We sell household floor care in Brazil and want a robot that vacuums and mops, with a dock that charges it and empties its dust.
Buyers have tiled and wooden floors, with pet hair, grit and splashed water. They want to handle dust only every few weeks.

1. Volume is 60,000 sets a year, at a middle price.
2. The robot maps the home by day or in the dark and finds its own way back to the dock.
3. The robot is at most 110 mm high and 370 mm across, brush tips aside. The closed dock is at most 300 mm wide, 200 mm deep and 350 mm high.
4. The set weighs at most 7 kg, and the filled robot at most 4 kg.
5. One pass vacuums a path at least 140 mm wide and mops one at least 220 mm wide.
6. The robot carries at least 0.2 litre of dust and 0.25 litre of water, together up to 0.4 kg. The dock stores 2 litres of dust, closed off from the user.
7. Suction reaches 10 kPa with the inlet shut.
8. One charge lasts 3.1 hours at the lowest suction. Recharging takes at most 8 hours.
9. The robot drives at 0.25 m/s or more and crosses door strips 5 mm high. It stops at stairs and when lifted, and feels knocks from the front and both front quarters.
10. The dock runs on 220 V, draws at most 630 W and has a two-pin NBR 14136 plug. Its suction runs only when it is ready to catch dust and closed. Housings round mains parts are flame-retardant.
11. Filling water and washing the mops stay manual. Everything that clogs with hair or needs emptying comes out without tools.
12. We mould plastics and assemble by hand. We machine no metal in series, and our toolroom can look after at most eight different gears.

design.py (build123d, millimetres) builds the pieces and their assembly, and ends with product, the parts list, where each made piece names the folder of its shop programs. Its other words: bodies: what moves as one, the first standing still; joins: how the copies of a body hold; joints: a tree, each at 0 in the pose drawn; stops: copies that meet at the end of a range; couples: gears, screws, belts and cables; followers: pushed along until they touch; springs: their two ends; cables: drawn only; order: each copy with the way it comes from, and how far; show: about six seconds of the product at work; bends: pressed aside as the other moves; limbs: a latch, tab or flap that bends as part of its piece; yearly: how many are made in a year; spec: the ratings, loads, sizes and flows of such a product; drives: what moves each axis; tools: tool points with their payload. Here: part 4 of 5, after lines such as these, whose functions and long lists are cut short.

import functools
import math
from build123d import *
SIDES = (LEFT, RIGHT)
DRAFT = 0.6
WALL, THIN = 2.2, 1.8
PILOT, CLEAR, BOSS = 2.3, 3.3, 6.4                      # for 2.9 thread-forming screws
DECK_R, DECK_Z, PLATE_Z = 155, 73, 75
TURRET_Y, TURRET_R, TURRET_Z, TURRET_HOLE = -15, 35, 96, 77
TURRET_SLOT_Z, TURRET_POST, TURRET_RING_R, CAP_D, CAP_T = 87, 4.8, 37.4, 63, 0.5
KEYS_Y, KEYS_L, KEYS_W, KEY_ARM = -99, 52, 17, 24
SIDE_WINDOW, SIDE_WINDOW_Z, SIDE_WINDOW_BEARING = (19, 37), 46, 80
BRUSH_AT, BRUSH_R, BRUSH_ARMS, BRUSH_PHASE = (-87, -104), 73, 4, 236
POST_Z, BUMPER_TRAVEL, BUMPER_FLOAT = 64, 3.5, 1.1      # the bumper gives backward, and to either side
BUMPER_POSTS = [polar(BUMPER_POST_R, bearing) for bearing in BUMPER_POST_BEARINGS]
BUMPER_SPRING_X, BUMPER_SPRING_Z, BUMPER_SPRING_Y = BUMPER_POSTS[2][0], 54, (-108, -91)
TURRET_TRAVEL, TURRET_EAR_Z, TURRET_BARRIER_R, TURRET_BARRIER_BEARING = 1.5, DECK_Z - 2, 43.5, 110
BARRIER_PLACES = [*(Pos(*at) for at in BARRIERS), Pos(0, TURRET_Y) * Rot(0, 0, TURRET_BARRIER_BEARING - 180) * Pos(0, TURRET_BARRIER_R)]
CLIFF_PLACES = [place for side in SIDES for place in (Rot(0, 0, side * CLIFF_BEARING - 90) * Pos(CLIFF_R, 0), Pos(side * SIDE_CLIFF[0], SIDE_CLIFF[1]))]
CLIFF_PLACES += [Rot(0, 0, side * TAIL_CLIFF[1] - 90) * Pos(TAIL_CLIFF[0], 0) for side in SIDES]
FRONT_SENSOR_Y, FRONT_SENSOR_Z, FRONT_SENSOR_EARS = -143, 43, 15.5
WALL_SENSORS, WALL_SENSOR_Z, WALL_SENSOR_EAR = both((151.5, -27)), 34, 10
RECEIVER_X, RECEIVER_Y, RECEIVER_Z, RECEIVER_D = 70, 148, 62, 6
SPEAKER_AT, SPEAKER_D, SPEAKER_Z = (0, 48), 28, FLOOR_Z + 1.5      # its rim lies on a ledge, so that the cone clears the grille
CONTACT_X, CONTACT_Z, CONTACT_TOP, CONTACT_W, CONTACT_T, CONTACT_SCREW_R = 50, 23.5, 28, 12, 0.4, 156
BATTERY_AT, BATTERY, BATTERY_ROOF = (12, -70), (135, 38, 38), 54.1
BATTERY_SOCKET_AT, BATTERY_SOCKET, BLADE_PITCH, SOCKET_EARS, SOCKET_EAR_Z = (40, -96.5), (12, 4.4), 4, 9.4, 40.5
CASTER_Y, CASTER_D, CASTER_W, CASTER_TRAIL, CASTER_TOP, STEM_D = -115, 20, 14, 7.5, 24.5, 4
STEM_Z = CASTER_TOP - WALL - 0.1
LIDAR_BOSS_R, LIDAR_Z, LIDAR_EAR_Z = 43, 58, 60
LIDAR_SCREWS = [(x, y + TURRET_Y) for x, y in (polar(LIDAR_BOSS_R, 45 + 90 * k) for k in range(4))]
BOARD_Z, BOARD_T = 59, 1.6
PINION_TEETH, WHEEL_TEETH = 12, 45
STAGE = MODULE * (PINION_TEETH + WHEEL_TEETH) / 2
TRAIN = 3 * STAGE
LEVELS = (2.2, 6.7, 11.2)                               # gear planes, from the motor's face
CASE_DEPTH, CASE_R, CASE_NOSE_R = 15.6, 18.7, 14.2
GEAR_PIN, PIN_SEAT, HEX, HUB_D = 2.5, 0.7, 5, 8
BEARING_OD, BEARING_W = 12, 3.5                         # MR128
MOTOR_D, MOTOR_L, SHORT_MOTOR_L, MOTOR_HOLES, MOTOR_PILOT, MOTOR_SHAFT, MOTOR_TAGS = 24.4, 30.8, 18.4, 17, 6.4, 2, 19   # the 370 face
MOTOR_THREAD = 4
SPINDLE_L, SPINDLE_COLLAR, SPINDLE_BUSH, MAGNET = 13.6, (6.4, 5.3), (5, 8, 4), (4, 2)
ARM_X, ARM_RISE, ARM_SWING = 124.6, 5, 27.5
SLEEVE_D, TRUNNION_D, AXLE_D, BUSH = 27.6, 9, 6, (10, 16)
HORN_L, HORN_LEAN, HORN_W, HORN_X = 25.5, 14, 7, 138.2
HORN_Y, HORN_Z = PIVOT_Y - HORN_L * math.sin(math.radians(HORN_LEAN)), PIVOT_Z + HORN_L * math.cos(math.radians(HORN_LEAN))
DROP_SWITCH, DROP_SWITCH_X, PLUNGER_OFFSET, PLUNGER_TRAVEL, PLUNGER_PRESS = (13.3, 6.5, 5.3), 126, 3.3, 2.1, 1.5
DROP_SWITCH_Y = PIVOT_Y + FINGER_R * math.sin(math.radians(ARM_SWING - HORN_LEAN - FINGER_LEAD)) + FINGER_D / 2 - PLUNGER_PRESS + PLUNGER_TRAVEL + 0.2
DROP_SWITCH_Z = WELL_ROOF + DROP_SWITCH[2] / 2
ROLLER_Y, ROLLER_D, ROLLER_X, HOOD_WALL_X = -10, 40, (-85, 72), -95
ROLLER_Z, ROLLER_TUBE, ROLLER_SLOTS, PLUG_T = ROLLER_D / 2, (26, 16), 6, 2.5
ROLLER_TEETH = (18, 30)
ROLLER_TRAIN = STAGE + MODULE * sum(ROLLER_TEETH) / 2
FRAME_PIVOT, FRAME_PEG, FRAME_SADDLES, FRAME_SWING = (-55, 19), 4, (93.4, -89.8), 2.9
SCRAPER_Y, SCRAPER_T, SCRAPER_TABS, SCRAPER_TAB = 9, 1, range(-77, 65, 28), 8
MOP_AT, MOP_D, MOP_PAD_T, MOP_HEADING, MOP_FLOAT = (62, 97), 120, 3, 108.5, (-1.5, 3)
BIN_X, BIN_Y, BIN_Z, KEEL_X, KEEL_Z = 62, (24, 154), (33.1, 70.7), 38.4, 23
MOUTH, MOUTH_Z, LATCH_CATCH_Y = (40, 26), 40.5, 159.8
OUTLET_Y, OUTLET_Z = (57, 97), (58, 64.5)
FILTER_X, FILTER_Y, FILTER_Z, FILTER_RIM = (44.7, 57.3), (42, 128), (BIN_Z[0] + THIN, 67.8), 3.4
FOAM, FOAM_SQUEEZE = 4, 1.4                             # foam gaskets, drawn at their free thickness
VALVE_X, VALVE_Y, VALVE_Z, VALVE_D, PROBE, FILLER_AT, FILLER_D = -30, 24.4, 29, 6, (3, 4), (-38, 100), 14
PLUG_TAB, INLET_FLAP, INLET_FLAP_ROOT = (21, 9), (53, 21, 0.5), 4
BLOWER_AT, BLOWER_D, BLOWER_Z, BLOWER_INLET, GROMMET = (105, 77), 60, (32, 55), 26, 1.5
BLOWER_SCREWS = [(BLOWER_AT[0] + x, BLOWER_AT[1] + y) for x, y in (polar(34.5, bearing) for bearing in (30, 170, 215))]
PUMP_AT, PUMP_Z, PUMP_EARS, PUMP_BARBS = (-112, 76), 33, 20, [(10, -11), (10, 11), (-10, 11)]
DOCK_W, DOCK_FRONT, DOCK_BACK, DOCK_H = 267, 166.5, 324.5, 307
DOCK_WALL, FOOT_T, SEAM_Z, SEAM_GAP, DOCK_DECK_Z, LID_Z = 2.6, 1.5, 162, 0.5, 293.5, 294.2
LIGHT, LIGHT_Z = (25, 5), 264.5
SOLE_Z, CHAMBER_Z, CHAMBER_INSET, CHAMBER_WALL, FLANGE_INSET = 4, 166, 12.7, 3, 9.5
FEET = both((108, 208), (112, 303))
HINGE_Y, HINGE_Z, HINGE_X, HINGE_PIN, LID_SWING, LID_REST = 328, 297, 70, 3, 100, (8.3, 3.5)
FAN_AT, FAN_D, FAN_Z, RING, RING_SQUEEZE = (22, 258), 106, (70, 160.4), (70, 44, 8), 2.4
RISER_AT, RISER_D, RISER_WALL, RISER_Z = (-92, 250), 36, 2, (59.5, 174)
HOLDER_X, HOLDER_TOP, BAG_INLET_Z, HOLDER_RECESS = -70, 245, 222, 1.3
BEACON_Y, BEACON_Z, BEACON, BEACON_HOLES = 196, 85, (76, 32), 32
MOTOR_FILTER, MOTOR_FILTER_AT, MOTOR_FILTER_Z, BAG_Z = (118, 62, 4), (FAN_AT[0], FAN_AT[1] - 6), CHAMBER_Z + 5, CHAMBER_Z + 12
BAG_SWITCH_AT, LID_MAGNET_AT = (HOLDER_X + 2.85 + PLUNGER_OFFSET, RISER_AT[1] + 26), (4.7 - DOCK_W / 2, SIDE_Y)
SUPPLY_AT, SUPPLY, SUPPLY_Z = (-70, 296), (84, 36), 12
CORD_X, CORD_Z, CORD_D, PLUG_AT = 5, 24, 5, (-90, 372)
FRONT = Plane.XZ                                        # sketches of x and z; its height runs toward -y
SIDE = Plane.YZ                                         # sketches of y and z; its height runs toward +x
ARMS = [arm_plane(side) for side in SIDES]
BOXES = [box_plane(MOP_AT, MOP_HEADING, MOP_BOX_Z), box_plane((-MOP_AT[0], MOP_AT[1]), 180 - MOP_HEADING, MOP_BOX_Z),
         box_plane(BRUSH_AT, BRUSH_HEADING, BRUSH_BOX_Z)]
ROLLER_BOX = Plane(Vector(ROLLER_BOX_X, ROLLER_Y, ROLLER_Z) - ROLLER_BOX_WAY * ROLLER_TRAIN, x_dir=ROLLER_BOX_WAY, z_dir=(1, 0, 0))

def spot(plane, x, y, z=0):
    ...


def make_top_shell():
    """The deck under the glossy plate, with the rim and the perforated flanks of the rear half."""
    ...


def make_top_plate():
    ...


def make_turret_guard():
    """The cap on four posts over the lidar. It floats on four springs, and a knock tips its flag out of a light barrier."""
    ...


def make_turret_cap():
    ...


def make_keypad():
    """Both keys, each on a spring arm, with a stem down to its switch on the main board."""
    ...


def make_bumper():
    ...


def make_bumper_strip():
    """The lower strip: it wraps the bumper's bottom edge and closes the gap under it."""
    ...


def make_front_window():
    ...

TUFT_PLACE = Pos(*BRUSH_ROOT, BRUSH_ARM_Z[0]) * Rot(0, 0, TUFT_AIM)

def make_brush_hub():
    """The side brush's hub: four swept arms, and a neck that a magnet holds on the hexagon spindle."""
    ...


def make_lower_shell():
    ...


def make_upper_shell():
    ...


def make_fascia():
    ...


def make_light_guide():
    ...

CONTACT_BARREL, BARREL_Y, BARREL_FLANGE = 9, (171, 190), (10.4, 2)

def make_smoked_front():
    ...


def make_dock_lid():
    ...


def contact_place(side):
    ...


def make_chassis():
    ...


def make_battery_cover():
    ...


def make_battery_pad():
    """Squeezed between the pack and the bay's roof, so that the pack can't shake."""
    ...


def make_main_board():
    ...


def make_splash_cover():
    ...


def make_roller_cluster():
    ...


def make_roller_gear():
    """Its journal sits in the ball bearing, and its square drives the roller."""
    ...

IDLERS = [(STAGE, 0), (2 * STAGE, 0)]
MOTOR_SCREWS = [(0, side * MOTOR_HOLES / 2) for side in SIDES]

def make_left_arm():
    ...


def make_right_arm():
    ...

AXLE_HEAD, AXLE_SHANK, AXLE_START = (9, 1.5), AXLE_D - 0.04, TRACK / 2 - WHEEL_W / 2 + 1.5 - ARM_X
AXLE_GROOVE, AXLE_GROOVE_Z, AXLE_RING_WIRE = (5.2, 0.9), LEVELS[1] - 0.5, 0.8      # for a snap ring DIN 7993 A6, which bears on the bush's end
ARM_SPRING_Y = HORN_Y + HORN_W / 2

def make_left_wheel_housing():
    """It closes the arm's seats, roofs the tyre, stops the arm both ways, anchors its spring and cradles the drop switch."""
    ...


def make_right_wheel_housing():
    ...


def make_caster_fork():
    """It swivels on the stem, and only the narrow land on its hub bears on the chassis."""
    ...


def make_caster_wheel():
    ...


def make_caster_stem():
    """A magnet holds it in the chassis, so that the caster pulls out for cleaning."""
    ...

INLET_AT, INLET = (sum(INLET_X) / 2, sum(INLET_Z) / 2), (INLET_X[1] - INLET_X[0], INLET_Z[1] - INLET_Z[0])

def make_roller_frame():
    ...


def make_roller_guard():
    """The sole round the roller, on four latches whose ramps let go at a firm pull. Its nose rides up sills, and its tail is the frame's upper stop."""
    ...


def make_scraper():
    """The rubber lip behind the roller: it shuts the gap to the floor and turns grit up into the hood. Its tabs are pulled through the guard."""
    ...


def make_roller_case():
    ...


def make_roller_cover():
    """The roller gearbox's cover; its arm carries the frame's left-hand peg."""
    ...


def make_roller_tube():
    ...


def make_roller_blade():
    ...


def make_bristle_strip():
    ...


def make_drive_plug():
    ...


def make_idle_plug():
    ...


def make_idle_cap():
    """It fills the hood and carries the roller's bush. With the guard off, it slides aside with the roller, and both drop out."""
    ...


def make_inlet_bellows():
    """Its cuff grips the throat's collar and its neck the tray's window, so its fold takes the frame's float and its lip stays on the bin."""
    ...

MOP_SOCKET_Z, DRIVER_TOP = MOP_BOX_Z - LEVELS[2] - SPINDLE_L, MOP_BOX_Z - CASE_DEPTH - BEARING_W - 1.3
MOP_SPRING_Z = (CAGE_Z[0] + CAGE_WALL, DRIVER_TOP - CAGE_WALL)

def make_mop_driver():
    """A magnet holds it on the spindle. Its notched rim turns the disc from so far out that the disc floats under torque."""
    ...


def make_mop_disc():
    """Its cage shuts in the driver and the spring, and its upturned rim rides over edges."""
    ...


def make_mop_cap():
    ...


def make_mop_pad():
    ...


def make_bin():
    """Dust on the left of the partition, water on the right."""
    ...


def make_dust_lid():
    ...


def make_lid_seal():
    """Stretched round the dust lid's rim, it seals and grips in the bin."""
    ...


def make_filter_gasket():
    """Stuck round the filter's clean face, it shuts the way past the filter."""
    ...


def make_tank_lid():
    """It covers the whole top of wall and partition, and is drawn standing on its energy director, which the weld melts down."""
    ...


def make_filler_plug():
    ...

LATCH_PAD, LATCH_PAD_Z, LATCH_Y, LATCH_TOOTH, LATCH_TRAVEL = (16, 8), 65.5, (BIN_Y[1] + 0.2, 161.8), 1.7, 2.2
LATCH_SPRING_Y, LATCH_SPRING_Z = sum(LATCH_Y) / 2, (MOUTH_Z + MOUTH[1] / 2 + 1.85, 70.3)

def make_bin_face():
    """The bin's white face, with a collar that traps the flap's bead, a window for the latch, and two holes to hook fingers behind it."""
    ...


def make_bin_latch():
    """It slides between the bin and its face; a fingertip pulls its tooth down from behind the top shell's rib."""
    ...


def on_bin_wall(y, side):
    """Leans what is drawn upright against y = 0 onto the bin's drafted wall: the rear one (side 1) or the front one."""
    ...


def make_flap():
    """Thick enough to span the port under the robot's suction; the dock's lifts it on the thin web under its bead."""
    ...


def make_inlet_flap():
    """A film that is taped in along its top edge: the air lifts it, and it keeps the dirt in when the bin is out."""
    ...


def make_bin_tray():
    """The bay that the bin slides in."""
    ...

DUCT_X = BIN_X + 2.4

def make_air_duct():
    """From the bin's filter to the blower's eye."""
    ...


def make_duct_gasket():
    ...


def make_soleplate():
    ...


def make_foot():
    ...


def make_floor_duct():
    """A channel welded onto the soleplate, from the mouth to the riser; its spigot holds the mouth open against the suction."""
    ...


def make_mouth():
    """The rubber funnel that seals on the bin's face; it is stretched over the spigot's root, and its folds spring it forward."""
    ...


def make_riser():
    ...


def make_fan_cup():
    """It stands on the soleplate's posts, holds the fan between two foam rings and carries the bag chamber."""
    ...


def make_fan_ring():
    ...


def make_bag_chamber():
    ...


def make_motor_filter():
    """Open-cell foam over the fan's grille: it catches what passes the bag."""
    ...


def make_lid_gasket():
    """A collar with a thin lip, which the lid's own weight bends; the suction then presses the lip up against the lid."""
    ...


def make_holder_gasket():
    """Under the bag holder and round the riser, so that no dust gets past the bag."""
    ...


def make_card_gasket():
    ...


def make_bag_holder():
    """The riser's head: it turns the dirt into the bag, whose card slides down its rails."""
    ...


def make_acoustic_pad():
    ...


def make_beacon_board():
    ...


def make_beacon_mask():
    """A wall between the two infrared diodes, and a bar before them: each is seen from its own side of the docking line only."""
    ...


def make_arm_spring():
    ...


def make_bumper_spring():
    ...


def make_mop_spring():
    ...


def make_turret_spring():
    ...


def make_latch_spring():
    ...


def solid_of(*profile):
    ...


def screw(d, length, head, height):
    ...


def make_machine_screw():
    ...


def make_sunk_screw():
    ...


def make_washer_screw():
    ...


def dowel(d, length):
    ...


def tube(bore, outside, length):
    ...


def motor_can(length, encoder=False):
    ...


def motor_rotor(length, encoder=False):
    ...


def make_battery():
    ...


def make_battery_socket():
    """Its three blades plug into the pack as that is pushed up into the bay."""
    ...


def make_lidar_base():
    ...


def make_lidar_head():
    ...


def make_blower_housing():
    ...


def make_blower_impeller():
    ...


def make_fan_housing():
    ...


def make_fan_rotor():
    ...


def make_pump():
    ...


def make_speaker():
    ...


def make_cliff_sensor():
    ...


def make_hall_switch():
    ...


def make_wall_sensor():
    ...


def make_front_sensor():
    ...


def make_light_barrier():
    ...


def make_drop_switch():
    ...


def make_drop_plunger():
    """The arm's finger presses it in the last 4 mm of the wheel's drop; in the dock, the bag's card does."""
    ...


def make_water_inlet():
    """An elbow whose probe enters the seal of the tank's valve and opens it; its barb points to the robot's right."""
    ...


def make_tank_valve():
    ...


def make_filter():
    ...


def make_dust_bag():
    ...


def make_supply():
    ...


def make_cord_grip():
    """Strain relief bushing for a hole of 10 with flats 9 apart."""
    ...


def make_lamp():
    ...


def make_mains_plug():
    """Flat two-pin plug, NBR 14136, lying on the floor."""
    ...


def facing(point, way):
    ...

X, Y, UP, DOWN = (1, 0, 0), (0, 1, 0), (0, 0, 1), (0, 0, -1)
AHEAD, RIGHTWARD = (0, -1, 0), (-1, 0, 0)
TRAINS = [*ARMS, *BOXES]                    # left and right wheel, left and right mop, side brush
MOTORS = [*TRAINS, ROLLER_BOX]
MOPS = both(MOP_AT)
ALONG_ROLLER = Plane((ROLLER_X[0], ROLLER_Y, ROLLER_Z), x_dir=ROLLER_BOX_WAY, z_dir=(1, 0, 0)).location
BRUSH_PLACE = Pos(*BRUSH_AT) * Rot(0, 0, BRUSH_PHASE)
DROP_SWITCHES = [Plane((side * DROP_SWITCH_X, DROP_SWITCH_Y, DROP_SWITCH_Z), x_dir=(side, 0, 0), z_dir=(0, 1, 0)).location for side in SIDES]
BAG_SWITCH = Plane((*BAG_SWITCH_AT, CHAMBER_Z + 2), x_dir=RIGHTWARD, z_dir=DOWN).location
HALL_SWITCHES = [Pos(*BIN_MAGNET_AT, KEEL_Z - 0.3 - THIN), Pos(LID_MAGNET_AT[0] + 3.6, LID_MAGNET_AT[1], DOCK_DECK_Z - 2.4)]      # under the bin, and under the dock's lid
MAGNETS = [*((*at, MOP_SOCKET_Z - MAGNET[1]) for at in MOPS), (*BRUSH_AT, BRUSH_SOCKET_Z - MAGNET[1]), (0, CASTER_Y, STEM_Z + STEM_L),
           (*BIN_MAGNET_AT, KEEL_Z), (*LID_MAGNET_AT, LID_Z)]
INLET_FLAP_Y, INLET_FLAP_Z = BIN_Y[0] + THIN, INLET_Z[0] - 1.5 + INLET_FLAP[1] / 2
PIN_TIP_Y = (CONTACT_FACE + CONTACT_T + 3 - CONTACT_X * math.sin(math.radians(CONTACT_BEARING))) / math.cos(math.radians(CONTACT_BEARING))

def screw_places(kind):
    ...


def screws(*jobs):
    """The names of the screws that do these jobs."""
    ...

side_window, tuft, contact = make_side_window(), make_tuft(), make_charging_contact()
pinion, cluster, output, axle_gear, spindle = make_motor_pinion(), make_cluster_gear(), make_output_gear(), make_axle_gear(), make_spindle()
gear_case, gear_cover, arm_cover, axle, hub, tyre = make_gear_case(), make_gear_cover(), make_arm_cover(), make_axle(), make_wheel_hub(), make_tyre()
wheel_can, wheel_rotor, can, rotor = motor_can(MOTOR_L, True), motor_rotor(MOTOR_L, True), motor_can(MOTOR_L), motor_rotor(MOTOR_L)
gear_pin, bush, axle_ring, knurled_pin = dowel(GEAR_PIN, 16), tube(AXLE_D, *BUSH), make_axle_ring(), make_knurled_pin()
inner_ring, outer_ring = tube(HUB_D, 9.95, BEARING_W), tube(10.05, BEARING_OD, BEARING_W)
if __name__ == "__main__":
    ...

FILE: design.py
    mop_disc, mop_pad, magnet, blade, bristles = make_mop_disc(), make_mop_pad(), tube(0.01, *MAGNET), make_roller_blade(), make_bristle_strip()
    mop_driver, mop_cap, spindle_bush, hall_switch = make_mop_driver(), make_mop_cap(), tube(*SPINDLE_BUSH), make_hall_switch()
    arm_spring, mop_spring, bumper_spring, turret_spring = make_arm_spring(), make_mop_spring(), make_bumper_spring(), make_turret_spring()
    cliff, wall_sensor, barrier, drop_switch, grommet = make_cliff_sensor(), make_wall_sensor(), make_light_barrier(), make_drop_switch(), tube(CLEAR, 7, GROMMET)
    receiver = solid_of((0, 0), (RECEIVER_D / 2, 0), (RECEIVER_D / 2, -6.5), (4.5, -6.5), (4.5, -9), (0, -9))
    barrel = solid_of((3.05, 0), (BARREL_FLANGE[0] / 2, 0), (BARREL_FLANGE[0] / 2, -BARREL_FLANGE[1]), (CONTACT_BARREL / 2, -BARREL_FLANGE[1]),
                      (CONTACT_BARREL / 2, -19), (1, -19), (1, -23), (0, -23), (0, -13), (3.05, -13))
    plunger = solid_of((0, 3), (1.5, 2.6), (2.6, 1.5), (3, 0), (3, PIN_TIP_Y - BARREL_Y[0] - 10), (0, PIN_TIP_Y - BARREL_Y[0] - 10))
    foot, fan_ring, fleece, drop_plunger = make_foot(), make_fan_ring(), make_acoustic_pad(), make_drop_plunger()
    housing_screw, small_screw, board_screw = screw(2.9, 9.5, 5.5, 2.4), screw(2.2, 6.5, 4.2, 1.83), screw(2.2, 8, 4.2, 1.83)
    sunk_screw, washer_screw, motor_screw = make_sunk_screw(), make_washer_screw(), make_machine_screw()
    wheel_places = [arm.location * Pos(TRAIN, 0, AXLE_START - AXLE_HEAD[1]) for arm in ARMS]
    bearing_places = [*[box.location * Pos(TRAIN, 0, CASE_DEPTH) for box in BOXES], ROLLER_BOX.location * Pos(ROLLER_TRAIN, 0, THIN - BEARING_W)]
    mop_places = [Pos(*at) * Rot(0, 0, heading) for at, heading in zip(MOPS, (MOP_HEADING, 180 - MOP_HEADING))]
    slot_places = [ALONG_ROLLER * Pos(0, 0, PLUG_T) * Rot(0, 0, 360 / ROLLER_SLOTS * k) for k in range(ROLLER_SLOTS)]

    assembly = Compound(children=[
        Pos() * make_soleplate(),  # Soleplate-1
        *[Pos(*at) * foot for at in FEET],  # Foot
        Pos() * make_lower_shell(),  # Lower shell-1
        Pos() * make_upper_shell(),  # Upper shell-1
        Pos() * make_smoked_front(),  # Smoked front-1
        Pos() * make_fascia(),  # Fascia-1
        FRONT.offset(0.35 - DOCK_FRONT).location * Pos(0, LIGHT_Z) * make_light_guide(),  # Light guide-1
        FRONT.offset(-DOCK_FRONT - DOCK_WALL - 2.1).location * Pos(0, LIGHT_Z) * make_lamp(),  # Status lamp-1
        Pos() * make_dock_lid(),  # Dock lid-1
        *[facing((side * (HINGE_X + 9.3), HINGE_Y, HINGE_Z), (-side, 0, 0)) * knurled_pin for side in SIDES],  # Hinge pin
        Pos() * make_bag_chamber(),  # Bag chamber-1
        Pos() * make_lid_gasket(),  # Lid gasket-1
        Pos(*MOTOR_FILTER_AT, MOTOR_FILTER_Z) * make_motor_filter(),  # Motor filter-1
        BAG_SWITCH * drop_switch,  # Bag switch-1
        BAG_SWITCH * Pos(0, 0, PLUNGER_TRAVEL - 0.2) * drop_plunger,  # Bag plunger-1
        *[place * hall_switch for place in HALL_SWITCHES],  # Hall switch
        Pos() * make_bag_holder(),  # Bag holder-1
        Pos(0, 0, CHAMBER_Z + 2.4 - HOLDER_RECESS) * make_holder_gasket(),  # Holder gasket-1
        Pos(HOLDER_X, RISER_AT[1], CHAMBER_Z + 2.4) * Rot(0, -DRAFT, 0) * Pos(0, 0, BAG_INLET_Z - CHAMBER_Z - 2.4) * SIDE.location * make_card_gasket(),  # Card gasket-1
        Pos() * make_dust_bag(),  # Dust bag-1
        Pos() * make_floor_duct(),  # Floor duct-1
        Pos() * make_mouth(),  # Mouth-1
        Pos(*RISER_AT, RISER_Z[0]) * make_riser(),  # Riser-1
        Pos(*FAN_AT) * make_fan_cup(),  # Fan cup-1
        *[Pos(*FAN_AT, z) * fan_ring for z in (FAN_Z[0] + RING_SQUEEZE / 2 - RING[2], FAN_Z[1] - RING_SQUEEZE / 2)],  # Fan ring
        Pos(*FAN_AT) * make_fan_housing(),  # Dock fan-1
        Pos(*FAN_AT) * make_fan_rotor(),  # Dock fan rotor-1
        *[Plane((side * (DOCK_W / 2 - DOCK_WALL - 0.7), 268, 95), x_dir=(0, 1, 0), z_dir=(-side, 0, 0)).location * fleece for side in SIDES],  # Acoustic pad
        Pos(*SUPPLY_AT, SUPPLY_Z) * make_supply(),  # Power supply-1
        FRONT.offset(-BEACON_Y - BOARD_T).location * Pos(0, BEACON_Z) * make_beacon_board(),  # Beacon board-1
        FRONT.offset(-BEACON_Y).location * Pos(0, BEACON_Z) * make_beacon_mask(),  # Beacon mask-1
        *[facing((side * CONTACT_X, BARREL_Y[0], CONTACT_Z), (0, -1, 0)) * barrel for side in SIDES],  # Contact barrel
        *[facing((side * CONTACT_X, PIN_TIP_Y, CONTACT_Z), (0, -1, 0)) * plunger for side in SIDES],  # Contact pin
        Plane((CORD_X, DOCK_BACK - 1.4, CORD_Z), x_dir=(1, 0, 0), z_dir=(0, 1, 0)).location * make_cord_grip(),  # Cord grip-1
        Pos(*PLUG_AT) * Rot(0, 0, 90) * make_mains_plug(),  # Mains plug-1

        Pos() * make_chassis(),  # Chassis-1
        Pos() * make_top_shell(),  # Top shell-1
        Pos(0, 0, PLATE_Z) * make_top_plate(),  # Top plate-1
        Pos(0, TURRET_Y) * make_turret_guard(),  # Turret guard-1
        Pos(0, TURRET_Y, TURRET_Z - CAP_T) * make_turret_cap(),  # Turret cap-1
        *[Pos(*at, LIDAR_EAR_Z) * turret_spring for at in LIDAR_SCREWS],  # Turret spring
        Pos(0, TURRET_Y) * make_lidar_base(),  # Lidar base-1
        Pos(0, TURRET_Y) * make_lidar_head(),  # Lidar head-1
        Pos(0, KEYS_Y) * make_keypad(),  # Keypad-1
        Pos() * make_bumper(),  # Bumper-1
        Pos() * make_bumper_strip(),  # Bumper strip-1
        Pos() * make_front_window(),  # Front window-1
        *[Rot(0, 0, side * SIDE_WINDOW_BEARING) * side_window for side in SIDES],  # Side window
        *[facing((side * BUMPER_SPRING_X, BUMPER_SPRING_Y[0], BUMPER_SPRING_Z), (0, 1, 0)) * bumper_spring for side in SIDES],  # Bumper spring
        *[place * barrier for place in BARRIER_PLACES],  # Light barrier
        *[place * cliff for place in CLIFF_PLACES],  # Cliff sensor
        *[Pos(*at, WALL_SENSOR_Z) * wall_sensor for at in WALL_SENSORS],  # Wall sensor
        Pos(0, FRONT_SENSOR_Y, FRONT_SENSOR_Z) * make_front_sensor(),  # Front sensor-1
        *[facing((side * RECEIVER_X, RECEIVER_Y, RECEIVER_Z), (0, 1, 0)) * receiver for side in SIDES],  # Dock receiver
        facing((*SPEAKER_AT, SPEAKER_Z), (0, 0, -1)) * make_speaker(),  # Speaker-1
        *[contact_place(side) * contact for side in SIDES],  # Charging contact
        Pos() * make_battery(),  # Battery-1
        Pos(*BATTERY_SOCKET_AT) * make_battery_socket(),  # Battery socket-1
        Pos(*BATTERY_AT, BATTERY_ROOF - WALL - 1) * make_battery_pad(),  # Battery pad-1
        Pos() * make_battery_cover(),  # Battery cover-1
        Pos(0, 0, BOARD_Z) * make_main_board(),  # Main board-1
        Pos() * make_splash_cover(),  # Splash cover-1
        Pos(0, CASTER_Y) * make_caster_fork(),  # Caster fork-1
        Pos(0, CASTER_Y, STEM_Z) * make_caster_stem(),  # Caster stem-1
        facing((0, CASTER_Y + CASTER_TRAIL, CASTER_D / 2), (1, 0, 0)) * make_caster_wheel(),  # Caster wheel-1
        facing((9.9, CASTER_Y + CASTER_TRAIL, CASTER_D / 2), (-1, 0, 0)) * knurled_pin,  # Caster axle-1

        ARMS[0].location * make_left_arm(),  # Left wheel arm-1
        ARMS[1].location * make_right_arm(),  # Right wheel arm-1
        *[arm.location * arm_cover for arm in ARMS],  # Arm cover
        Pos() * make_left_wheel_housing(),  # Left wheel housing-1
        Pos() * make_right_wheel_housing(),  # Right wheel housing-1
        *[facing((side * HORN_X, ARM_SPRING_Y, HORN_Z), (0, 1, 0)) * arm_spring for side in SIDES],  # Arm spring
        *[place * drop_switch for place in DROP_SWITCHES],  # Drop switch
        *[place * drop_plunger for place in DROP_SWITCHES],  # Drop plunger
        *[arm.location * wheel_can for arm in ARMS],  # Wheel motor
        *[arm.location * wheel_rotor for arm in ARMS],  # Wheel rotor
        *[arm.location * Pos(TRAIN, 0, LEVELS[1] - 0.5 - BUSH[1]) * bush for arm in ARMS],  # Axle bush
        *[arm.location * Pos(TRAIN, 0) * axle for arm in ARMS],  # Axle
        *[arm.location * Pos(TRAIN, 0, AXLE_GROOVE_Z + AXLE_GROOVE[1] / 2) * axle_ring for arm in ARMS],  # Axle ring
        *[arm.location * Pos(TRAIN, 0, LEVELS[2]) * axle_gear for arm in ARMS],  # Axle gear
        *[place * hub for place in wheel_places],  # Wheel hub
        *[place * tyre for place in wheel_places],  # Tyre

        *[box.location * gear_case for box in BOXES],  # Gear case
        *[box.location * gear_cover for box in BOXES],  # Gear cover
        *[motor.location * can for motor in (*BOXES[:2], ROLLER_BOX)],  # Drive motor
        *[motor.location * rotor for motor in (*BOXES[:2], ROLLER_BOX)],  # Drive rotor

        BOXES[2].location * motor_can(SHORT_MOTOR_L),  # Brush motor-1
        BOXES[2].location * motor_rotor(SHORT_MOTOR_L),  # Brush rotor-1
        *[motor.location * Pos(0, 0, LEVELS[motor is ROLLER_BOX] - 0.2) * pinion for motor in MOTORS],  # Motor pinion
        *[train.location * Pos(*at, level) * cluster for train in TRAINS for at, level in zip(IDLERS, LEVELS)],  # Cluster gear
        *[train.location * Pos(*at, PIN_SEAT) * gear_pin for train in TRAINS for at in IDLERS],  # Gear pin
        *[box.location * Pos(TRAIN, 0, LEVELS[2]) * output for box in BOXES],  # Output gear
        *[place * inner_ring for place in bearing_places],  # Bearing inner ring
        *[place * outer_ring for place in bearing_places],  # Bearing outer ring
        *[box.location * Pos(TRAIN, 0, LEVELS[2]) * spindle for box in BOXES],  # Spindle
        *[box.location * Pos(TRAIN, 0, THIN) * spindle_bush for box in BOXES],  # Spindle bush
        *[place * mop_driver for place in mop_places],  # Mop driver
        *[place * mop_cap for place in mop_places],  # Mop cap
        *[Pos(*at, MOP_SPRING_Z[0]) * mop_spring for at in MOPS],  # Mop spring
        *[place * mop_disc for place in mop_places],  # Mop disc
        *[place * mop_pad for place in mop_places],  # Mop pad
        *[Pos(*at) * magnet for at in MAGNETS],  # Magnet
        BRUSH_PLACE * make_brush_hub(),  # Brush hub-1
        *[BRUSH_PLACE * Rot(0, 0, 360 / BRUSH_ARMS * k) * TUFT_PLACE * tuft for k in range(BRUSH_ARMS)],  # Bristle tuft

        Pos() * make_roller_frame(),  # Roller frame-1
        Pos() * make_roller_guard(),  # Roller guard-1
        FRONT.offset(-SCRAPER_Y - SCRAPER_T / 2).location * make_scraper(),  # Scraper-1
        ROLLER_BOX.location * make_roller_case(),  # Roller gear case-1
        ROLLER_BOX.location * make_roller_cover(),  # Roller gear cover-1
        ROLLER_BOX.location * Pos(STAGE, 0, LEVELS[0]) * make_roller_cluster(),  # Roller cluster-1
        ROLLER_BOX.location * Pos(STAGE, 0, PIN_SEAT) * dowel(GEAR_PIN, 12),  # Roller gear pin-1
        ROLLER_BOX.location * Pos(ROLLER_TRAIN, 0, LEVELS[0]) * make_roller_gear(),  # Roller gear-1
        slot_places[0] * make_roller_tube(),  # Roller tube-1
        *[place * blade for place in slot_places[::2]],  # Roller blade
        *[place * bristles for place in slot_places[1::2]],  # Bristle strip
        ALONG_ROLLER * Pos(0, 0, ROLLER_X[1] - ROLLER_X[0]) * Rot(180, 0, 0) * make_drive_plug(),  # Drive plug-1
        ALONG_ROLLER * make_idle_plug(),  # Idle plug-1
        ALONG_ROLLER * Pos(0, 0, -4.5) * dowel(3, 10),  # Idle pin-1
        ALONG_ROLLER * Pos(0, 0, -4.3) * tube(3.03, 6, 4),  # Idle bush-1
        Pos() * make_idle_cap(),  # Idle cap-1
        Pos() * make_inlet_bellows(),  # Inlet bellows-1

        Pos() * make_bin_tray(),  # Bin tray-1
        Pos() * make_bin(),  # Bin-1
        Pos() * make_dust_lid(),  # Dust lid-1
        Pos() * make_lid_seal(),  # Lid seal-1
        Pos() * make_tank_lid(),  # Tank lid-1
        Pos(*FILLER_AT, BIN_Z[1] + THIN) * make_filler_plug(),  # Filler plug-1
        Pos() * make_bin_face(),  # Bin face-1
        Pos() * make_bin_latch(),  # Bin latch-1
        Pos(0, LATCH_SPRING_Y, LATCH_SPRING_Z[0]) * make_latch_spring(),  # Latch spring-1
        on_bin_wall(BIN_Y[1], 1) * make_flap(),  # Port flap-1
        on_bin_wall(INLET_FLAP_Y, -1) * FRONT.offset(-INLET_FLAP[2]).location * Pos(INLET_AT[0], INLET_FLAP_Z) * make_inlet_flap(),  # Inlet flap-1
        Pos() * make_filter(),  # Filter-1
        SIDE.offset(FILTER_X[1] - FOAM_SQUEEZE / 2).location * Pos(sum(FILTER_Y) / 2, sum(FILTER_Z) / 2) * make_filter_gasket(),  # Filter gasket-1
        facing((VALVE_X, VALVE_Y, VALVE_Z), (0, 1, 0)) * make_tank_valve(),  # Tank valve-1
        Pos(VALVE_X, 0, VALVE_Z) * make_water_inlet(),  # Water inlet-1
        Pos(*PUMP_AT, PUMP_Z) * make_pump(),  # Pump-1
        Pos(*BLOWER_AT) * make_blower_housing(),  # Blower-1
        Pos(*BLOWER_AT) * make_blower_impeller(),  # Blower impeller-1
        *[Pos(*at, BLOWER_Z[0] + 2 - GROMMET) * grommet for at in BLOWER_SCREWS],  # Blower grommet
        Pos() * make_air_duct(),  # Air duct-1
        SIDE.offset(DUCT_X + FOAM_SQUEEZE / 2 - FOAM).location * Pos(sum(OUTLET_Y) / 2, sum(OUTLET_Z) / 2) * make_duct_gasket(),  # Duct gasket-1

        *[place * housing_screw for place in screw_places("Housing screw")],  # Housing screw
        *[place * small_screw for place in screw_places("Small screw")],  # Small screw
        *[place * board_screw for place in screw_places("Board screw")],  # Board screw
        *[place * washer_screw for place in screw_places("Washer screw")],  # Washer screw
        *[place * sunk_screw for place in screw_places("Sunk screw")],  # Sunk screw
        *[place * motor_screw for place in screw_places("Motor screw")],  # Motor screw
    ])


# ======== The product

def made(name, material, finish, **more):
    return {name: {"folder": name.lower().replace(" ", "_"), "material": material, "finish": finish, **more}}


def bought(name, sold_as, material, finish, grams, **more):
    return {name: {"bought": sold_as, "material": material, "finish": finish, "grams": grams, **more}}


def copies(name, *numbers):
    return [f"{name}-{number}" for number in numbers]


def tapping_thread(length):
    return [{"male": True, "d": 2.2, "pitch": -0.99, "from": [0, 0, 0], "to": [0, 0, -length]}]


WHITE, BLACK, GREY, NATURAL, SMOKED = "white plastic", "black plastic", "grey plastic", "#ece8dc plastic", "#17171a plastic"
MOTOR_THREADS = [{"male": False, "d": 3, "pitch": 0.5, "from": [x, y, 0], "to": [x, y, -MOTOR_THREAD]} for x, y in MOTOR_SCREWS]
WHEEL_MOTOR = "brushed DC motor 370, 14.4 V 6 W, 5600 rpm free, 1.6 A stalled, knurled shaft, with magnetic disc encoder"
DRIVE_MOTOR = "brushed DC motor 370, 14.4 V 10 W, 11000 rpm free, 4.5 A stalled, knurled shaft"
BRUSH_MOTOR = "brushed DC motor 320, 14.4 V 2 W, 11000 rpm free, 0.6 A stalled, knurled shaft"
LIDAR = "360 degree triangulation lidar 5 V 2 W, with its motor, belt and bearing"
BLOWER = "brushless blower motor 14.4 V 50 W, 10 kPa at 48000 rpm, with driver"
DOCK_FAN = "vacuum fan motor 220 V 600 W, double insulated, with thermal cut-out"
BEARING = "ball bearing MR128-2RS 8 x 12 x 3.5"
MICROSWITCH = "sealed long-stroke microswitch 13.3 x 6.5 x 5.3, 1 A, 0.7 mm to trip and 1.4 mm beyond"
CONTACT = "spring-loaded charging contact 5 A, 3 mm stroke, knurled barrel"

PIECES = {
    **made("Soleplate", "ABS V0", "dark grey plastic"), **made("Foot", "rubber EPDM", "black rubber"),
    **made("Lower shell", "PC-ABS V0", WHITE), **made("Upper shell", "PC-ABS V0", WHITE),
    **made("Smoked front", "PC V0", SMOKED), **made("Fascia", "ABS", WHITE), **made("Light guide", "PC", GREY),
    **made("Dock lid", "ABS", WHITE), **made("Bag chamber", "ABS V0", GREY), **made("Lid gasket", "silicone", "dark grey rubber"),
    **made("Bag holder", "ABS", GREY), **made("Floor duct", "ABS V0", GREY), **made("Mouth", "silicone", "black rubber"),
    **made("Riser", "ABS V0", GREY), **made("Fan cup", "PP V0", BLACK), **made("Fan ring", "foam V0", "dark grey foam"),
    **made("Holder gasket", "foam V0", "dark grey foam"), **made("Card gasket", "foam V0", "dark grey foam"),
    **made("Acoustic pad", "felt V0", "grey felt"), **made("Motor filter", "foam V0", "black foam"),
    **made("Beacon board", "FR4", "green"), **made("Beacon mask", "ABS", BLACK),
    **made("Chassis", "ABS", WHITE), **made("Top shell", "PC-ABS", WHITE), **made("Top plate", "PC", "#e4e4e6 plastic"),
    **made("Turret guard", "PC-ABS", WHITE), **made("Turret cap", "aluminium 5052-H32", "aluminium"), **made("Keypad", "PC-ABS", "#e4e4e6 plastic"),
    **made("Bumper", "PC-ABS", WHITE), **made("Bumper strip", "PC-ABS", WHITE),
    **made("Front window", "PC", SMOKED), **made("Side window", "PC", SMOKED),
    **made("Bumper spring", "spring steel", "steel"), **made("Arm spring", "spring steel", "steel"), **made("Mop spring", "stainless steel 304", "steel"),
    **made("Turret spring", "spring steel", "steel"),
    **made("Charging contact", "brass C260", "nickel"), **made("Battery cover", "ABS V0", WHITE), **made("Battery pad", "foam", "dark grey foam"),
    **made("Main board", "FR4", "green"), **made("Splash cover", "PP", NATURAL),
    **made("Caster fork", "PA6-GF30", GREY), **made("Caster stem", "stainless steel 430", "steel"), **made("Caster wheel", "PA6", BLACK),
    **made("Hinge pin", "stainless steel 430", "steel", folder="knurled_pin"), **made("Caster axle", "stainless steel 430", "steel", folder="knurled_pin"),
    **made("Left wheel arm", "PA6-GF30", BLACK), **made("Right wheel arm", "PA6-GF30", BLACK), **made("Arm cover", "PA6-GF30", BLACK),
    **made("Left wheel housing", "ABS", WHITE), **made("Right wheel housing", "ABS", WHITE),
    **made("Axle", "stainless steel 430", "steel"), **made("Axle gear", "acetal (POM)", NATURAL),
    **made("Wheel hub", "ABS", GREY), **made("Tyre", "TPE", "black rubber"),
    **made("Gear case", "ABS", BLACK), **made("Gear cover", "ABS", BLACK),
    **made("Motor pinion", "PA6", NATURAL), **made("Cluster gear", "acetal (POM)", NATURAL), **made("Output gear", "PA6", NATURAL),
    **made("Spindle", "stainless steel 430", "steel"), **made("Mop disc", "ABS", GREY), **made("Mop pad", "felt", "light grey felt"),
    **made("Mop driver", "acetal (POM)", NATURAL), **made("Mop cap", "ABS", GREY), **made("Brush hub", "PA6", WHITE),
    **made("Roller frame", "ABS", GREY), **made("Roller guard", "ABS", GREY), **made("Scraper", "rubber EPDM", "black rubber"),
    **made("Roller gear case", "ABS", BLACK), **made("Roller gear cover", "PA6-GF30", BLACK),
    **made("Roller cluster", "acetal (POM)", NATURAL), **made("Roller gear", "PA6", NATURAL),
    **made("Roller tube", "ABS", "orange plastic"), **made("Roller blade", "rubber EPDM", "orange rubber"),
    **made("Drive plug", "ABS", GREY), **made("Idle plug", "ABS", GREY), **made("Idle cap", "acetal (POM)", GREY),
    **made("Inlet bellows", "silicone", "black rubber"),
    **made("Bin tray", "ABS", WHITE), **made("Bin", "ABS", "clear"), **made("Dust lid", "ABS", "clear"), **made("Tank lid", "ABS", "clear"),
    **made("Filler plug", "silicone", "blue rubber"), **made("Bin face", "ABS", WHITE), **made("Port flap", "rubber EPDM", "black rubber"),
    **made("Bin latch", "ABS", WHITE), **made("Latch spring", "stainless steel 304", "steel"), **made("Inlet flap", "rubber EPDM", "black rubber"),
    **made("Air duct", "ABS", BLACK), **made("Duct gasket", "foam", "dark grey foam"),
    **made("Filter gasket", "foam", "dark grey foam"), **made("Lid seal", "silicone", "grey rubber"),

    **bought("Dust bag", "nonwoven dust bag 2.5 l with card collar", "nonwoven fabric", "white fabric", 25),
    **bought("Dock fan", DOCK_FAN, "steel", "zinc steel", 820), **bought("Dock fan rotor", DOCK_FAN, "aluminium", "aluminium", 60),
    **bought("Power supply", "enclosed power supply 220 V to 20 V 1.5 A, class II, dust-tight V0 case, with fuse and 10 A fan relay", "PC V0", BLACK, 110),
    **bought("Contact barrel", CONTACT, "brass", "nickel", 5), **bought("Contact pin", CONTACT, "brass", "gold", 3),
    **bought("Cord grip", "snap-in cord grip, hole 10 x 9, for a 5 mm cord", "PA6", BLACK, 1),
    **bought("Mains plug", "moulded two-pin mains plug NBR 14136, 10 A 250 V, on 1.5 m of cord 2 x 0.75 mm2", "PVC", BLACK, 18),
    **bought("Lidar base", LIDAR, "PC", BLACK, 95), **bought("Lidar head", LIDAR, "PC", BLACK, 55),
    **bought("Light barrier", "slotted infrared light barrier 3.3 V, 4 mm slot, with plug", "PC", BLACK, 1),
    **bought("Cliff sensor", "infrared cliff sensor 3.3 V, with plug", "PC", BLACK, 2),
    **bought("Wall sensor", "infrared wall distance sensor 3.3 V, with plug", "PC", BLACK, 3),
    **bought("Front sensor", "infrared obstacle sensor 3.3 V with a 38 kHz homing receiver, with plug", "PC", BLACK, 7),
    **bought("Dock receiver", "wide-angle infrared receiver 38 kHz 3.3 V, with plug", "epoxy", BLACK, 0.5),
    **bought("Hall switch", "Hall switch module 2.5 to 5.5 V, 5 mT, with plug", "PC", BLACK, 0.4),
    **bought("Speaker", "splash-proof film speaker 28 mm, 8 ohm, 1 W", "steel", "zinc steel", 5.5),
    **bought("Battery", "lithium-ion battery pack 14.4 V 5200 mAh, 4S2P 18650, with 15 A protection board, thermistor and blade contact block", "PVC", "blue plastic", 390),
    **bought("Battery socket", "three-way battery blade connector 15 A, 4 mm pitch, with screw ears", "PA6", BLACK, 1),
    **bought("Drop switch", MICROSWITCH, "PA6", BLACK, 0.7), **bought("Drop plunger", MICROSWITCH, "PA6", "red plastic", 0.02),
    **bought("Bag switch", MICROSWITCH, "PA6", BLACK, 0.7), **bought("Bag plunger", MICROSWITCH, "PA6", "red plastic", 0.02),
    **bought("Wheel motor", WHEEL_MOTOR, "steel", "zinc steel", 54, threads=MOTOR_THREADS), **bought("Wheel rotor", WHEEL_MOTOR, "steel", "steel", 2.5),
    **bought("Drive motor", DRIVE_MOTOR, "steel", "zinc steel", 50, threads=MOTOR_THREADS), **bought("Drive rotor", DRIVE_MOTOR, "steel", "steel", 1),
    **bought("Brush motor", BRUSH_MOTOR, "steel", "zinc steel", 27, threads=MOTOR_THREADS), **bought("Brush rotor", BRUSH_MOTOR, "steel", "steel", 0.7),
    **bought("Axle bush", "sintered bronze bush 6 x 10 x 16", "sintered bronze", "bronze", 5.3),
    **bought("Axle ring", "round-wire snap ring (circlip) DIN 7993 A6, wire 0.8", "spring steel", "steel", 0.07, flexible=True),
    **bought("Spindle bush", "sintered bronze bush 5 x 8 x 4", "sintered bronze", "bronze", 0.8),
    **bought("Idle bush", "sintered bronze bush 3 x 6 x 4", "sintered bronze", "bronze", 0.6),
    **bought("Bearing inner ring", BEARING, "steel", "steel", 0.5), **bought("Bearing outer ring", BEARING, "steel", "steel", 0.6),
    **bought("Bristle tuft", "crimped tuft of nylon bristles", "nylon bristles", "dark grey", 0.2, flexible=True),
    **bought("Bristle strip", "nylon strip brush, dovetail back, 152 long", "nylon bristles", "black", 3),
    **bought("Filter", "pleated HEPA filter in an ABS frame, with mesh pre-filter, 86 x 33 x 12.5", "ABS", WHITE, 12),
    **bought("Tank valve", "self-closing water valve, 6 mm, with a silicone lip seal for a 3 mm probe", "ABS", "blue plastic", 0.3),
    **bought("Water inlet", "hose elbow for 2 x 4 hose, with 3 mm probe", "ABS", NATURAL, 0.4),
    **bought("Pump", "peristaltic pump 5 V 2 W with two outlets, for 2 x 4 hose", "acetal", BLACK, 30),
    **bought("Blower", BLOWER, "PBT-GF30", BLACK, 105), **bought("Blower impeller", BLOWER, "PBT-GF30", BLACK, 35),
    **bought("Blower grommet", "rubber damping grommet 3.3 x 7 x 1.5", "rubber", "black rubber", 0.1),
    **bought("Sunk screw", "countersunk tapping screw ISO 7050 ST2.2 x 6.5, stainless A2", "stainless steel 304", "steel", 0.17, threads=tapping_thread(6.5)),
    **bought("Washer screw", "washer-head tapping screw ST2.2 x 6.5, stainless A2", "stainless steel 304", "steel", 0.6, threads=tapping_thread(6.5)),
    "Housing screw": {"bought": "TAPPING 2.9x9.5"}, "Small screw": {"bought": "TAPPING 2.2x6.5"}, "Board screw": {"bought": "TAPPING 2.2x8"},
    "Motor screw": {"bought": "ISO7045 M3x5"},      # with a locking patch on its thread
    "Gear pin": {"bought": "ISO2338 2.5x16"}, "Roller gear pin": {"bought": "ISO2338 2.5x12"},
    "Idle pin": {"bought": "ISO2338 3x10", "material": "stainless steel 304"},
    "Magnet": {"bought": "MAGNET 4x2"}, "Status lamp": {"bought": "LED 3"}}

HANDS = ("left", "right")
AXES = ("left wheel", "right wheel", "left mop", "right mop", "side brush", "roller")
CASES = ["Left wheel arm-1", "Right wheel arm-1", *copies("Gear case", 1, 2, 3), "Roller gear case-1"]
COVERS = [*copies("Arm cover", 1, 2), *copies("Gear cover", 1, 2, 3), "Roller gear cover-1"]
CANS = [*copies("Wheel motor", 1, 2), *copies("Drive motor", 1, 2), "Brush motor-1", "Drive motor-3"]
ROTORS = [name.replace("motor", "rotor") for name in CANS]
OUTPUTS = [*copies("Axle gear", 1, 2), *copies("Output gear", 1, 2, 3), "Roller gear-1"]
CLUSTERS = [*(copies("Cluster gear", 2 * k + 1, 2 * k + 2) for k in range(5)), ["Roller cluster-1"]]
PINS = [*(copies("Gear pin", 2 * k + 1, 2 * k + 2) for k in range(5)), ["Roller gear pin-1"]]
CARRIERS = ("left arm", "right arm", "robot", "robot", "robot", "roller frame")
TUFTS, BLADES = copies("Bristle tuft", *range(1, BRUSH_ARMS + 1)), [*copies("Roller blade", 1, 2, 3), *copies("Bristle strip", 1, 2, 3)]


def gearbox(k):
    """What stands still in a gear train."""
    ring = [f"Bearing outer ring-{k - 1}"] if k > 1 else [f"Axle bush-{k + 1}"]
    bush = [f"Spindle bush-{k - 1}"] if 1 < k < 5 else []
    return [CASES[k], COVERS[k], CANS[k], *PINS[k], *ring, *bush, *screws(f"cover {k}", f"motor {k}")]


BODIES = {
    "dock": ["Soleplate-1"],
    "lid": ["Dock lid-1", "Magnet-6", *copies("Hinge pin", 1, 2)],
    "dock fan": ["Dock fan rotor-1"],
    "bag": ["Dust bag-1"],
    "bag switch": ["Bag plunger-1"],
    **{f"{hand} contact": [f"Contact pin-{n}"] for n, hand in enumerate(HANDS, 1)},
    "robot": ["Chassis-1", "Top shell-1", "Top plate-1", "Lidar base-1", "Keypad-1", "Front sensor-1", "Speaker-1",
              "Battery-1", "Battery socket-1", "Battery pad-1", "Battery cover-1", "Main board-1", "Splash cover-1", "Caster stem-1", "Left wheel housing-1", "Right wheel housing-1",
              "Bin tray-1", "Inlet bellows-1", "Hall switch-1", "Water inlet-1", "Pump-1", "Blower-1", "Air duct-1", "Duct gasket-1", "Magnet-4",
              *copies("Light barrier", 1, 2, 3), *copies("Turret spring", 1, 2, 3, 4),
              *copies("Cliff sensor", 1, 2, 3, 4, 5, 6), *copies("Blower grommet", 1, 2, 3), *gearbox(2), *gearbox(3), *gearbox(4),
              *[f"{name}-{n}" for n in (1, 2) for name in ("Wall sensor", "Dock receiver", "Charging contact", "Drop switch", "Bumper spring", "Arm spring")],
              *screws("wheel housings", "gearboxes", "blower", "pump", "top shell", "sensors", "contacts", "lidar", "barriers", "main board",
                      "roller frame", "tray", "battery socket", "battery")],
    "turret": ["Turret guard-1", "Turret cap-1"],
    "bumper": ["Bumper-1", "Bumper strip-1", "Front window-1", *copies("Side window", 1, 2), *screws("strip")],
    "lidar": ["Lidar head-1"],
    "blower": ["Blower impeller-1"],
    "bin": ["Bin-1", "Dust lid-1", "Lid seal-1", "Tank lid-1", "Filler plug-1", "Bin face-1", "Port flap-1", "Inlet flap-1", "Filter-1", "Filter gasket-1",
            "Tank valve-1", "Latch spring-1", "Magnet-5"],
    "bin latch": ["Bin latch-1"],
    "caster swivel": ["Caster fork-1", "Caster axle-1"],
    "caster wheel": ["Caster wheel-1"],
    **{f"{hand} arm": gearbox(k) for k, hand in enumerate(HANDS)},
    **{f"{hand} drop switch": [f"Drop plunger-{n}"] for n, hand in enumerate(HANDS, 1)},
    **{f"{hand} wheel": [f"{name}-{n}" for name in ("Wheel hub", "Tyre", "Axle", "Axle ring", "Axle gear")] for n, hand in enumerate(HANDS, 1)},
    **{f"{hand} mop": [f"{name}-{n}" for name in ("Output gear", "Bearing inner ring", "Spindle", "Mop driver", "Magnet", "Mop spring")] for n, hand in enumerate(HANDS, 1)},
    **{f"{hand} mop float": [f"{name}-{n}" for name in ("Mop disc", "Mop cap", "Mop pad")] for n, hand in enumerate(HANDS, 1)},
    "side brush": ["Output gear-3", "Bearing inner ring-3", "Spindle-3", "Brush hub-1", "Magnet-3", *TUFTS],
    "roller frame": ["Roller frame-1", "Roller guard-1", "Idle cap-1", "Idle bush-1", "Scraper-1", *gearbox(5), *screws("roller case")],
    "roller": ["Roller gear-1", "Bearing inner ring-4", "Roller tube-1", "Drive plug-1", "Idle plug-1", "Idle pin-1", *BLADES],
    **{f"{axis} rotor": [ROTORS[k], f"Motor pinion-{k + 1}"] for k, axis in enumerate(AXES)},
    **{f"{axis} idler {n}": [name] for axis, names in zip(AXES, CLUSTERS) for n, name in enumerate(names, 1)}}


def joint(name, on, at, axis, kind="hinge", **more):
    return {"name": name, "type": kind, "on": on, "moves": name, "at": list(at), "axis": list(axis), **more}


def shafts(k):
    """The shafts of a gear train from the motor on: name, place along the train, and the gear on it."""
    idlers = [(f"{AXES[k]} idler {n}", n * STAGE, name) for n, name in enumerate(CLUSTERS[k], 1)]
    return [(f"{AXES[k]} rotor", 0, f"Motor pinion-{k + 1}"), *idlers, (AXES[k], TRAIN if k < 5 else ROLLER_TRAIN, OUTPUTS[k])]


def stage_ratio(name):
    return ROLLER_TEETH[1] / ROLLER_TEETH[0] if name == "roller" else WHEEL_TEETH / PINION_TEETH


TRAIN_AXES = (X, X, UP, UP, UP, X)
BUMPER_SWING = round(math.degrees(BUMPER_TRAVEL / 2 / (BUMPER_POSTS[1][0] - BUMPER_POSTS[0][0])), 2)
JOINTS = [
    # The robot drives anywhere on its wheels
    joint("robot", "dock", (0, 0, 0), AHEAD, "turn-slide", about=list(UP), range={"slide": [0, 400], "turn": [-180, 180]}, loose=True, after={"robot.slide": 60}),
    joint("lid", "dock", (0, HINGE_Y, HINGE_Z), RIGHTWARD, range=[0, LID_SWING], holds_by="hand"),
    joint("dock fan", "dock", (*FAN_AT, FAN_Z[1] - 20), UP),
    joint("bag", "dock", (HOLDER_X, RISER_AT[1], BAG_INLET_Z), UP, "slide", range=[0, 135], comes_out=True, after={"lid": LID_SWING}, holds_by="hand"),
    joint("bag switch", "dock", (BAG_SWITCH_AT[0] - PLUNGER_OFFSET, BAG_SWITCH_AT[1], CHAMBER_Z), UP, "slide", range=[0, PLUNGER_TRAVEL - 0.2]),
    *[joint(f"{hand} contact", "dock", (side * CONTACT_X, BARREL_Y[0], CONTACT_Z), Y, "slide", range=[-1.5, 1.5], after={"robot.slide": 60})
      for hand, side in zip(HANDS, SIDES)],
    # A knock on shoulder or flank swings the bumper about its nose post, so that the flag on that side goes back
    joint("bumper", "robot", (*BUMPER_POSTS[1], POST_Z), Y, "turn-slide", about=list(UP), range={"slide": [0, BUMPER_TRAVEL], "turn": [-BUMPER_SWING, BUMPER_SWING]},
          after={"bumper.slide": BUMPER_TRAVEL / 2}),
    # The play of its eyes also lets the turret's guard tip when it is knocked from the side
    joint("turret", "robot", (0, TURRET_Y, TURRET_EAR_Z), DOWN, "slide", range=[0, TURRET_TRAVEL]),
    joint("lidar", "robot", (0, TURRET_Y, LIDAR_Z), UP),
    joint("blower", "robot", (*BLOWER_AT, BLOWER_Z[0] + 10), UP),
    joint("bin", "robot", (0, BIN_Y[1], MOUTH_Z), Y, "slide", range=[0, 150], comes_out=True, after={"robot.slide": 300, "bin latch": LATCH_TRAVEL}),
    joint("bin latch", "bin", (0, LATCH_SPRING_Y, LATCH_PAD_Z), DOWN, "slide", range=[0, LATCH_TRAVEL]),
    joint("caster swivel", "robot", (0, CASTER_Y, CASTER_TOP), UP),
    joint("caster wheel", "caster swivel", (0, CASTER_Y + CASTER_TRAIL, CASTER_D / 2), X),
    *[joint(f"{hand} arm", "robot", arm.origin, RIGHTWARD, range=[0, ARM_SWING], lifted=True) for hand, arm in zip(HANDS, ARMS)],
    *[joint(f"{hand} drop switch", "robot", (side * (DROP_SWITCH_X + PLUNGER_OFFSET), DROP_SWITCH_Y, DROP_SWITCH_Z), Y, "slide", range=[0, PLUNGER_TRAVEL])
      for hand, side in zip(HANDS, SIDES)],
    joint("roller frame", "robot", (0, *FRAME_PIVOT), X, range=[-FRAME_SWING, FRAME_SWING], lifted=True, holds_by="load"),      # it floats: the floor carries it
    *[joint(name, CARRIERS[k], spot(MOTORS[k], x, 0, LEVELS[1]), TRAIN_AXES[k]) for k in range(6) for name, x, _ in shafts(k)],
    *[joint(f"{hand} mop float", f"{hand} mop", (*at, MOP_SOCKET_Z), UP, "slide", range=list(MOP_FLOAT), lifted=True) for hand, at in zip(HANDS, MOPS)]]

COUPLES = [{"follows": fast[0], "drive": slow[0], "ratio": -stage_ratio(slow[0]), "between": [fast[2], slow[2]]}
           for k in range(6) for fast, slow in list(zip(shafts(k), shafts(k)[1:]))[::-1]]

JOINS = [       # welds are ultrasonic; feet, pads, foam and the top plate are glued by their adhesive backs
    *[[f"Foot-{n}", "Soleplate-1", "glue"] for n in (1, 2, 3, 4)],
    ["Floor duct-1", "Soleplate-1", "weld"], ["Mouth-1", "Floor duct-1", "press"], ["Riser-1", "Floor duct-1", "glue"],
    ["Fascia-1", "Upper shell-1", "glue"],      # a gap-filling two-part acrylic, round the pegs and on the face above the seam
    ["Light guide-1", "Fascia-1", "glue"], ["Status lamp-1", "Upper shell-1", "glue"],
    ["Lid gasket-1", "Bag chamber-1", "press"], ["Motor filter-1", "Bag chamber-1", "press"], ["Bag switch-1", "Bag chamber-1", "glue"],
    ["Magnet-6", "Dock lid-1", "glue"], ["Hall switch-2", "Upper shell-1", "glue"], ["Beacon mask-1", "Beacon board-1", "glue"],
    ["Card gasket-1", "Bag holder-1", "glue"], ["Cord grip-1", "Lower shell-1", "snap"],
    ["Top plate-1", "Top shell-1", "glue"], ["Turret cap-1", "Turret guard-1", "glue"], ["Keypad-1", "Top shell-1", "weld"],
    ["Front window-1", "Bumper-1", "glue"], ["Speaker-1", "Chassis-1", "glue"], ["Battery pad-1", "Chassis-1", "glue"],
    ["Magnet-4", "Chassis-1", "glue"], ["Magnet-4", "Caster stem-1", "magnet"], ["Caster axle-1", "Caster fork-1", "press"],
    *[[f"Cliff sensor-{n}", "Chassis-1", "glue"] for n in (1, 2, 3, 4, 5, 6)],
    *[join for n, hand in enumerate(("Left", "Right"), 1) for join in (
        [f"Hinge pin-{n}", "Dock lid-1", "press"], [f"Acoustic pad-{n}", "Lower shell-1", "glue"], [f"Contact barrel-{n}", "Smoked front-1", "press"],
        [f"Side window-{n}", "Bumper-1", "glue"], [f"Dock receiver-{n}", "Top shell-1", "glue"], [f"Drop switch-{n}", f"{hand} wheel housing-1", "glue"],
        [f"Axle bush-{n}", f"{hand} wheel arm-1", "press"], [f"Tyre-{n}", f"Wheel hub-{n}", "overmould"],
        [f"Axle-{n}", f"Wheel hub-{n}", "press"], [f"Axle gear-{n}", f"Axle-{n}", "press"], [f"Axle ring-{n}", f"Axle-{n}", "snap"],
        [f"Mop pad-{n}", f"Mop disc-{n}", "glue"],
        [f"Mop cap-{n}", f"Mop disc-{n}", "glue"], [f"Magnet-{n}", f"Mop driver-{n}", "press"], [f"Magnet-{n}", f"Spindle-{n}", "magnet"])],
    *[[f"Motor pinion-{k + 1}", ROTORS[k], "press"] for k in range(6)],
    *[[pin, CASES[k], "press"] for k in range(6) for pin in PINS[k]],
    *[[f"Bearing inner ring-{k - 1}", OUTPUTS[k], "press"] for k in range(2, 6)],
    *[[f"Bearing outer ring-{k - 1}", COVERS[k] if k < 5 else CASES[k], "press"] for k in range(2, 6)],
    *[join for n in (1, 2, 3) for join in ([f"Output gear-{n}", f"Spindle-{n}", "press"], [f"Spindle bush-{n}", f"Gear case-{n}", "press"])],
    ["Magnet-3", "Brush hub-1", "glue"], ["Magnet-3", "Spindle-3", "magnet"], *[[name, "Brush hub-1", "glue"] for name in TUFTS],
    ["Drive plug-1", "Roller tube-1", "glue"], ["Idle plug-1", "Roller tube-1", "glue"], ["Idle pin-1", "Idle plug-1", "glue"],
    ["Idle bush-1", "Idle cap-1", "press"], ["Roller guard-1", "Roller frame-1", "snap"], ["Scraper-1", "Roller guard-1", "snap"],
    ["Inlet bellows-1", "Bin tray-1", "press"], ["Hall switch-1", "Bin tray-1", "glue"], ["Magnet-5", "Bin-1", "glue"],
    ["Tank lid-1", "Bin-1", "weld"], ["Bin face-1", "Bin-1", "weld"], ["Lid seal-1", "Dust lid-1", "press"], ["Lid seal-1", "Bin-1", "press"],
    ["Port flap-1", "Bin face-1", "press"], ["Inlet flap-1", "Bin-1", "glue"],
    ["Filler plug-1", "Tank lid-1", "press"], ["Tank valve-1", "Bin-1", "glue"], ["Water inlet-1", "Bin tray-1", "glue"], ["Filter gasket-1", "Filter-1", "glue"],
    ["Air duct-1", "Blower-1", "glue"], ["Duct gasket-1", "Air duct-1", "glue"]]


def put(names, way=None, travel=30, **more):
    names = [names] if isinstance(names, str) else list(names)
    return {"put": names, **({"from": list(way), "travel": travel} if way else {}), **more}


def group(name, *steps):
    return {"group": name, "steps": list(steps)}


def both_copies(name):
    return copies(name, 1, 2)

def train_steps(k):
    """A gear train goes together from the open side of its tub."""
    out, back = tuple(MOTORS[k].z_dir), tuple(-MOTORS[k].z_dir)
    rings = [f"Bearing outer ring-{k - 1}", f"Bearing inner ring-{k - 1}"]
    motor = [put([CANS[k], ROTORS[k]], back, 45), put(screws(f"motor {k}"), out), put(f"Motor pinion-{k + 1}", out), put(PINS[k], out)]
    clusters = [put(name, out) for name in CLUSTERS[k]]
    cover = put(screws(f"cover {k}"), out)
    if k < 2:
        n = k + 1
        return [group(f"wheel {n}", put(f"Wheel hub-{n}"), put(f"Tyre-{n}", in_place="poured"), put(f"Axle-{n}", back, 45)),      # the tyre is overmoulded
                put(CASES[k]), put(f"Axle bush-{n}", back), *motor, *clusters, put(f"@wheel {n}", back, 45),
                put(f"Axle ring-{n}", out), put(OUTPUTS[k], out), put(COVERS[k], out), cover]
    if k < 5:
        return [group(f"cover {k}", put(COVERS[k]), put(rings, back)), group(f"output {k}", put(OUTPUTS[k]), put(f"Spindle-{k - 1}", back)),
                put(CASES[k]), put(f"Spindle bush-{k - 1}", out), *motor, *clusters, put(f"@output {k}", out), put(f"@cover {k}", out), cover]
    return [put(CASES[k], out), put(screws("roller case"), out), put(rings, out), put(OUTPUTS[k], out), *motor, *clusters, put(COVERS[k], out), cover]


ORDER = [
    # The dock, from its soleplate up
    put("Soleplate-1"), put(copies("Foot", 1, 2, 3, 4), DOWN, 10), put("Floor duct-1", UP, 70), put("Mouth-1", AHEAD),
    put("Power supply-1", UP, 70), put(screws("supply"), UP),
    group("beacon", put("Beacon board-1"), put("Beacon mask-1", AHEAD)),
    group("front", put("Smoked front-1"), put([*both_copies("Contact barrel"), *both_copies("Contact pin")], AHEAD), put("@beacon", Y), put(screws("beacon"), Y)),
    put("@front", AHEAD, 60), put(screws("smoked front"), UP, 15),
    put("Fan cup-1", UP, 130), put(screws("fan cup"), UP, 110), put("Fan ring-1", UP, 110), put(["Dock fan-1", "Dock fan rotor-1"], UP, 110), put("Fan ring-2", UP),
    group("lower shell", put("Lower shell-1"), put("Acoustic pad-1", RIGHTWARD), put("Acoustic pad-2", X)),
    put("@lower shell", UP, 180), put(screws("lower shell"), DOWN), put("Cord grip-1", Y),
    group("upper shell", put("Upper shell-1"), put("Status lamp-1", Y), put("Hall switch-2", path=[[0, 0, -5], [30, 0, 0], [0, 0, -140]]), put("Fascia-1", AHEAD), put("Light guide-1", AHEAD)),
    group("chamber", put("Bag chamber-1"), put(["Bag switch-1", "Bag plunger-1"], DOWN), put("Lid gasket-1", UP)),
    put("@upper shell", UP, 70), put("Riser-1", UP, 240), put("@chamber", UP, 145),      # the chamber finds the riser while its glue is wet
    put(screws("bag chamber"), UP, 130),
    group("holder", put("Bag holder-1"), put("Card gasket-1", X)), put("Holder gasket-1", UP, 130), put("@holder", UP, 130), put(screws("bag holder"), UP, 130),
    group("dock lid", put("Dock lid-1"), put("Magnet-6", DOWN)),
    put("Motor filter-1", UP, 135), put("Dust bag-1", UP, 135), put("@dock lid", UP), put("Hinge pin-1", X), put("Hinge pin-2", RIGHTWARD),
    put("Mains plug-1", UP),
    # The robot's units
    *[group(AXES[k], *train_steps(k)) for k in range(5)],
    group("brush roller", put("Roller tube-1"), put(BLADES, X, 170), put("Drive plug-1", X), put("Idle plug-1", RIGHTWARD), put("Idle pin-1", RIGHTWARD),
          group("idle cap", put("Idle cap-1"), put("Idle bush-1", X)), put("@idle cap", RIGHTWARD)),
    group("roller unit", put("Roller frame-1"), *train_steps(5)), group("guard", put("Roller guard-1"), put("Scraper-1", DOWN)),
    group("caster", put("Caster fork-1"), put("Caster stem-1", DOWN), put("Caster wheel-1", DOWN), put("Caster axle-1", X)),
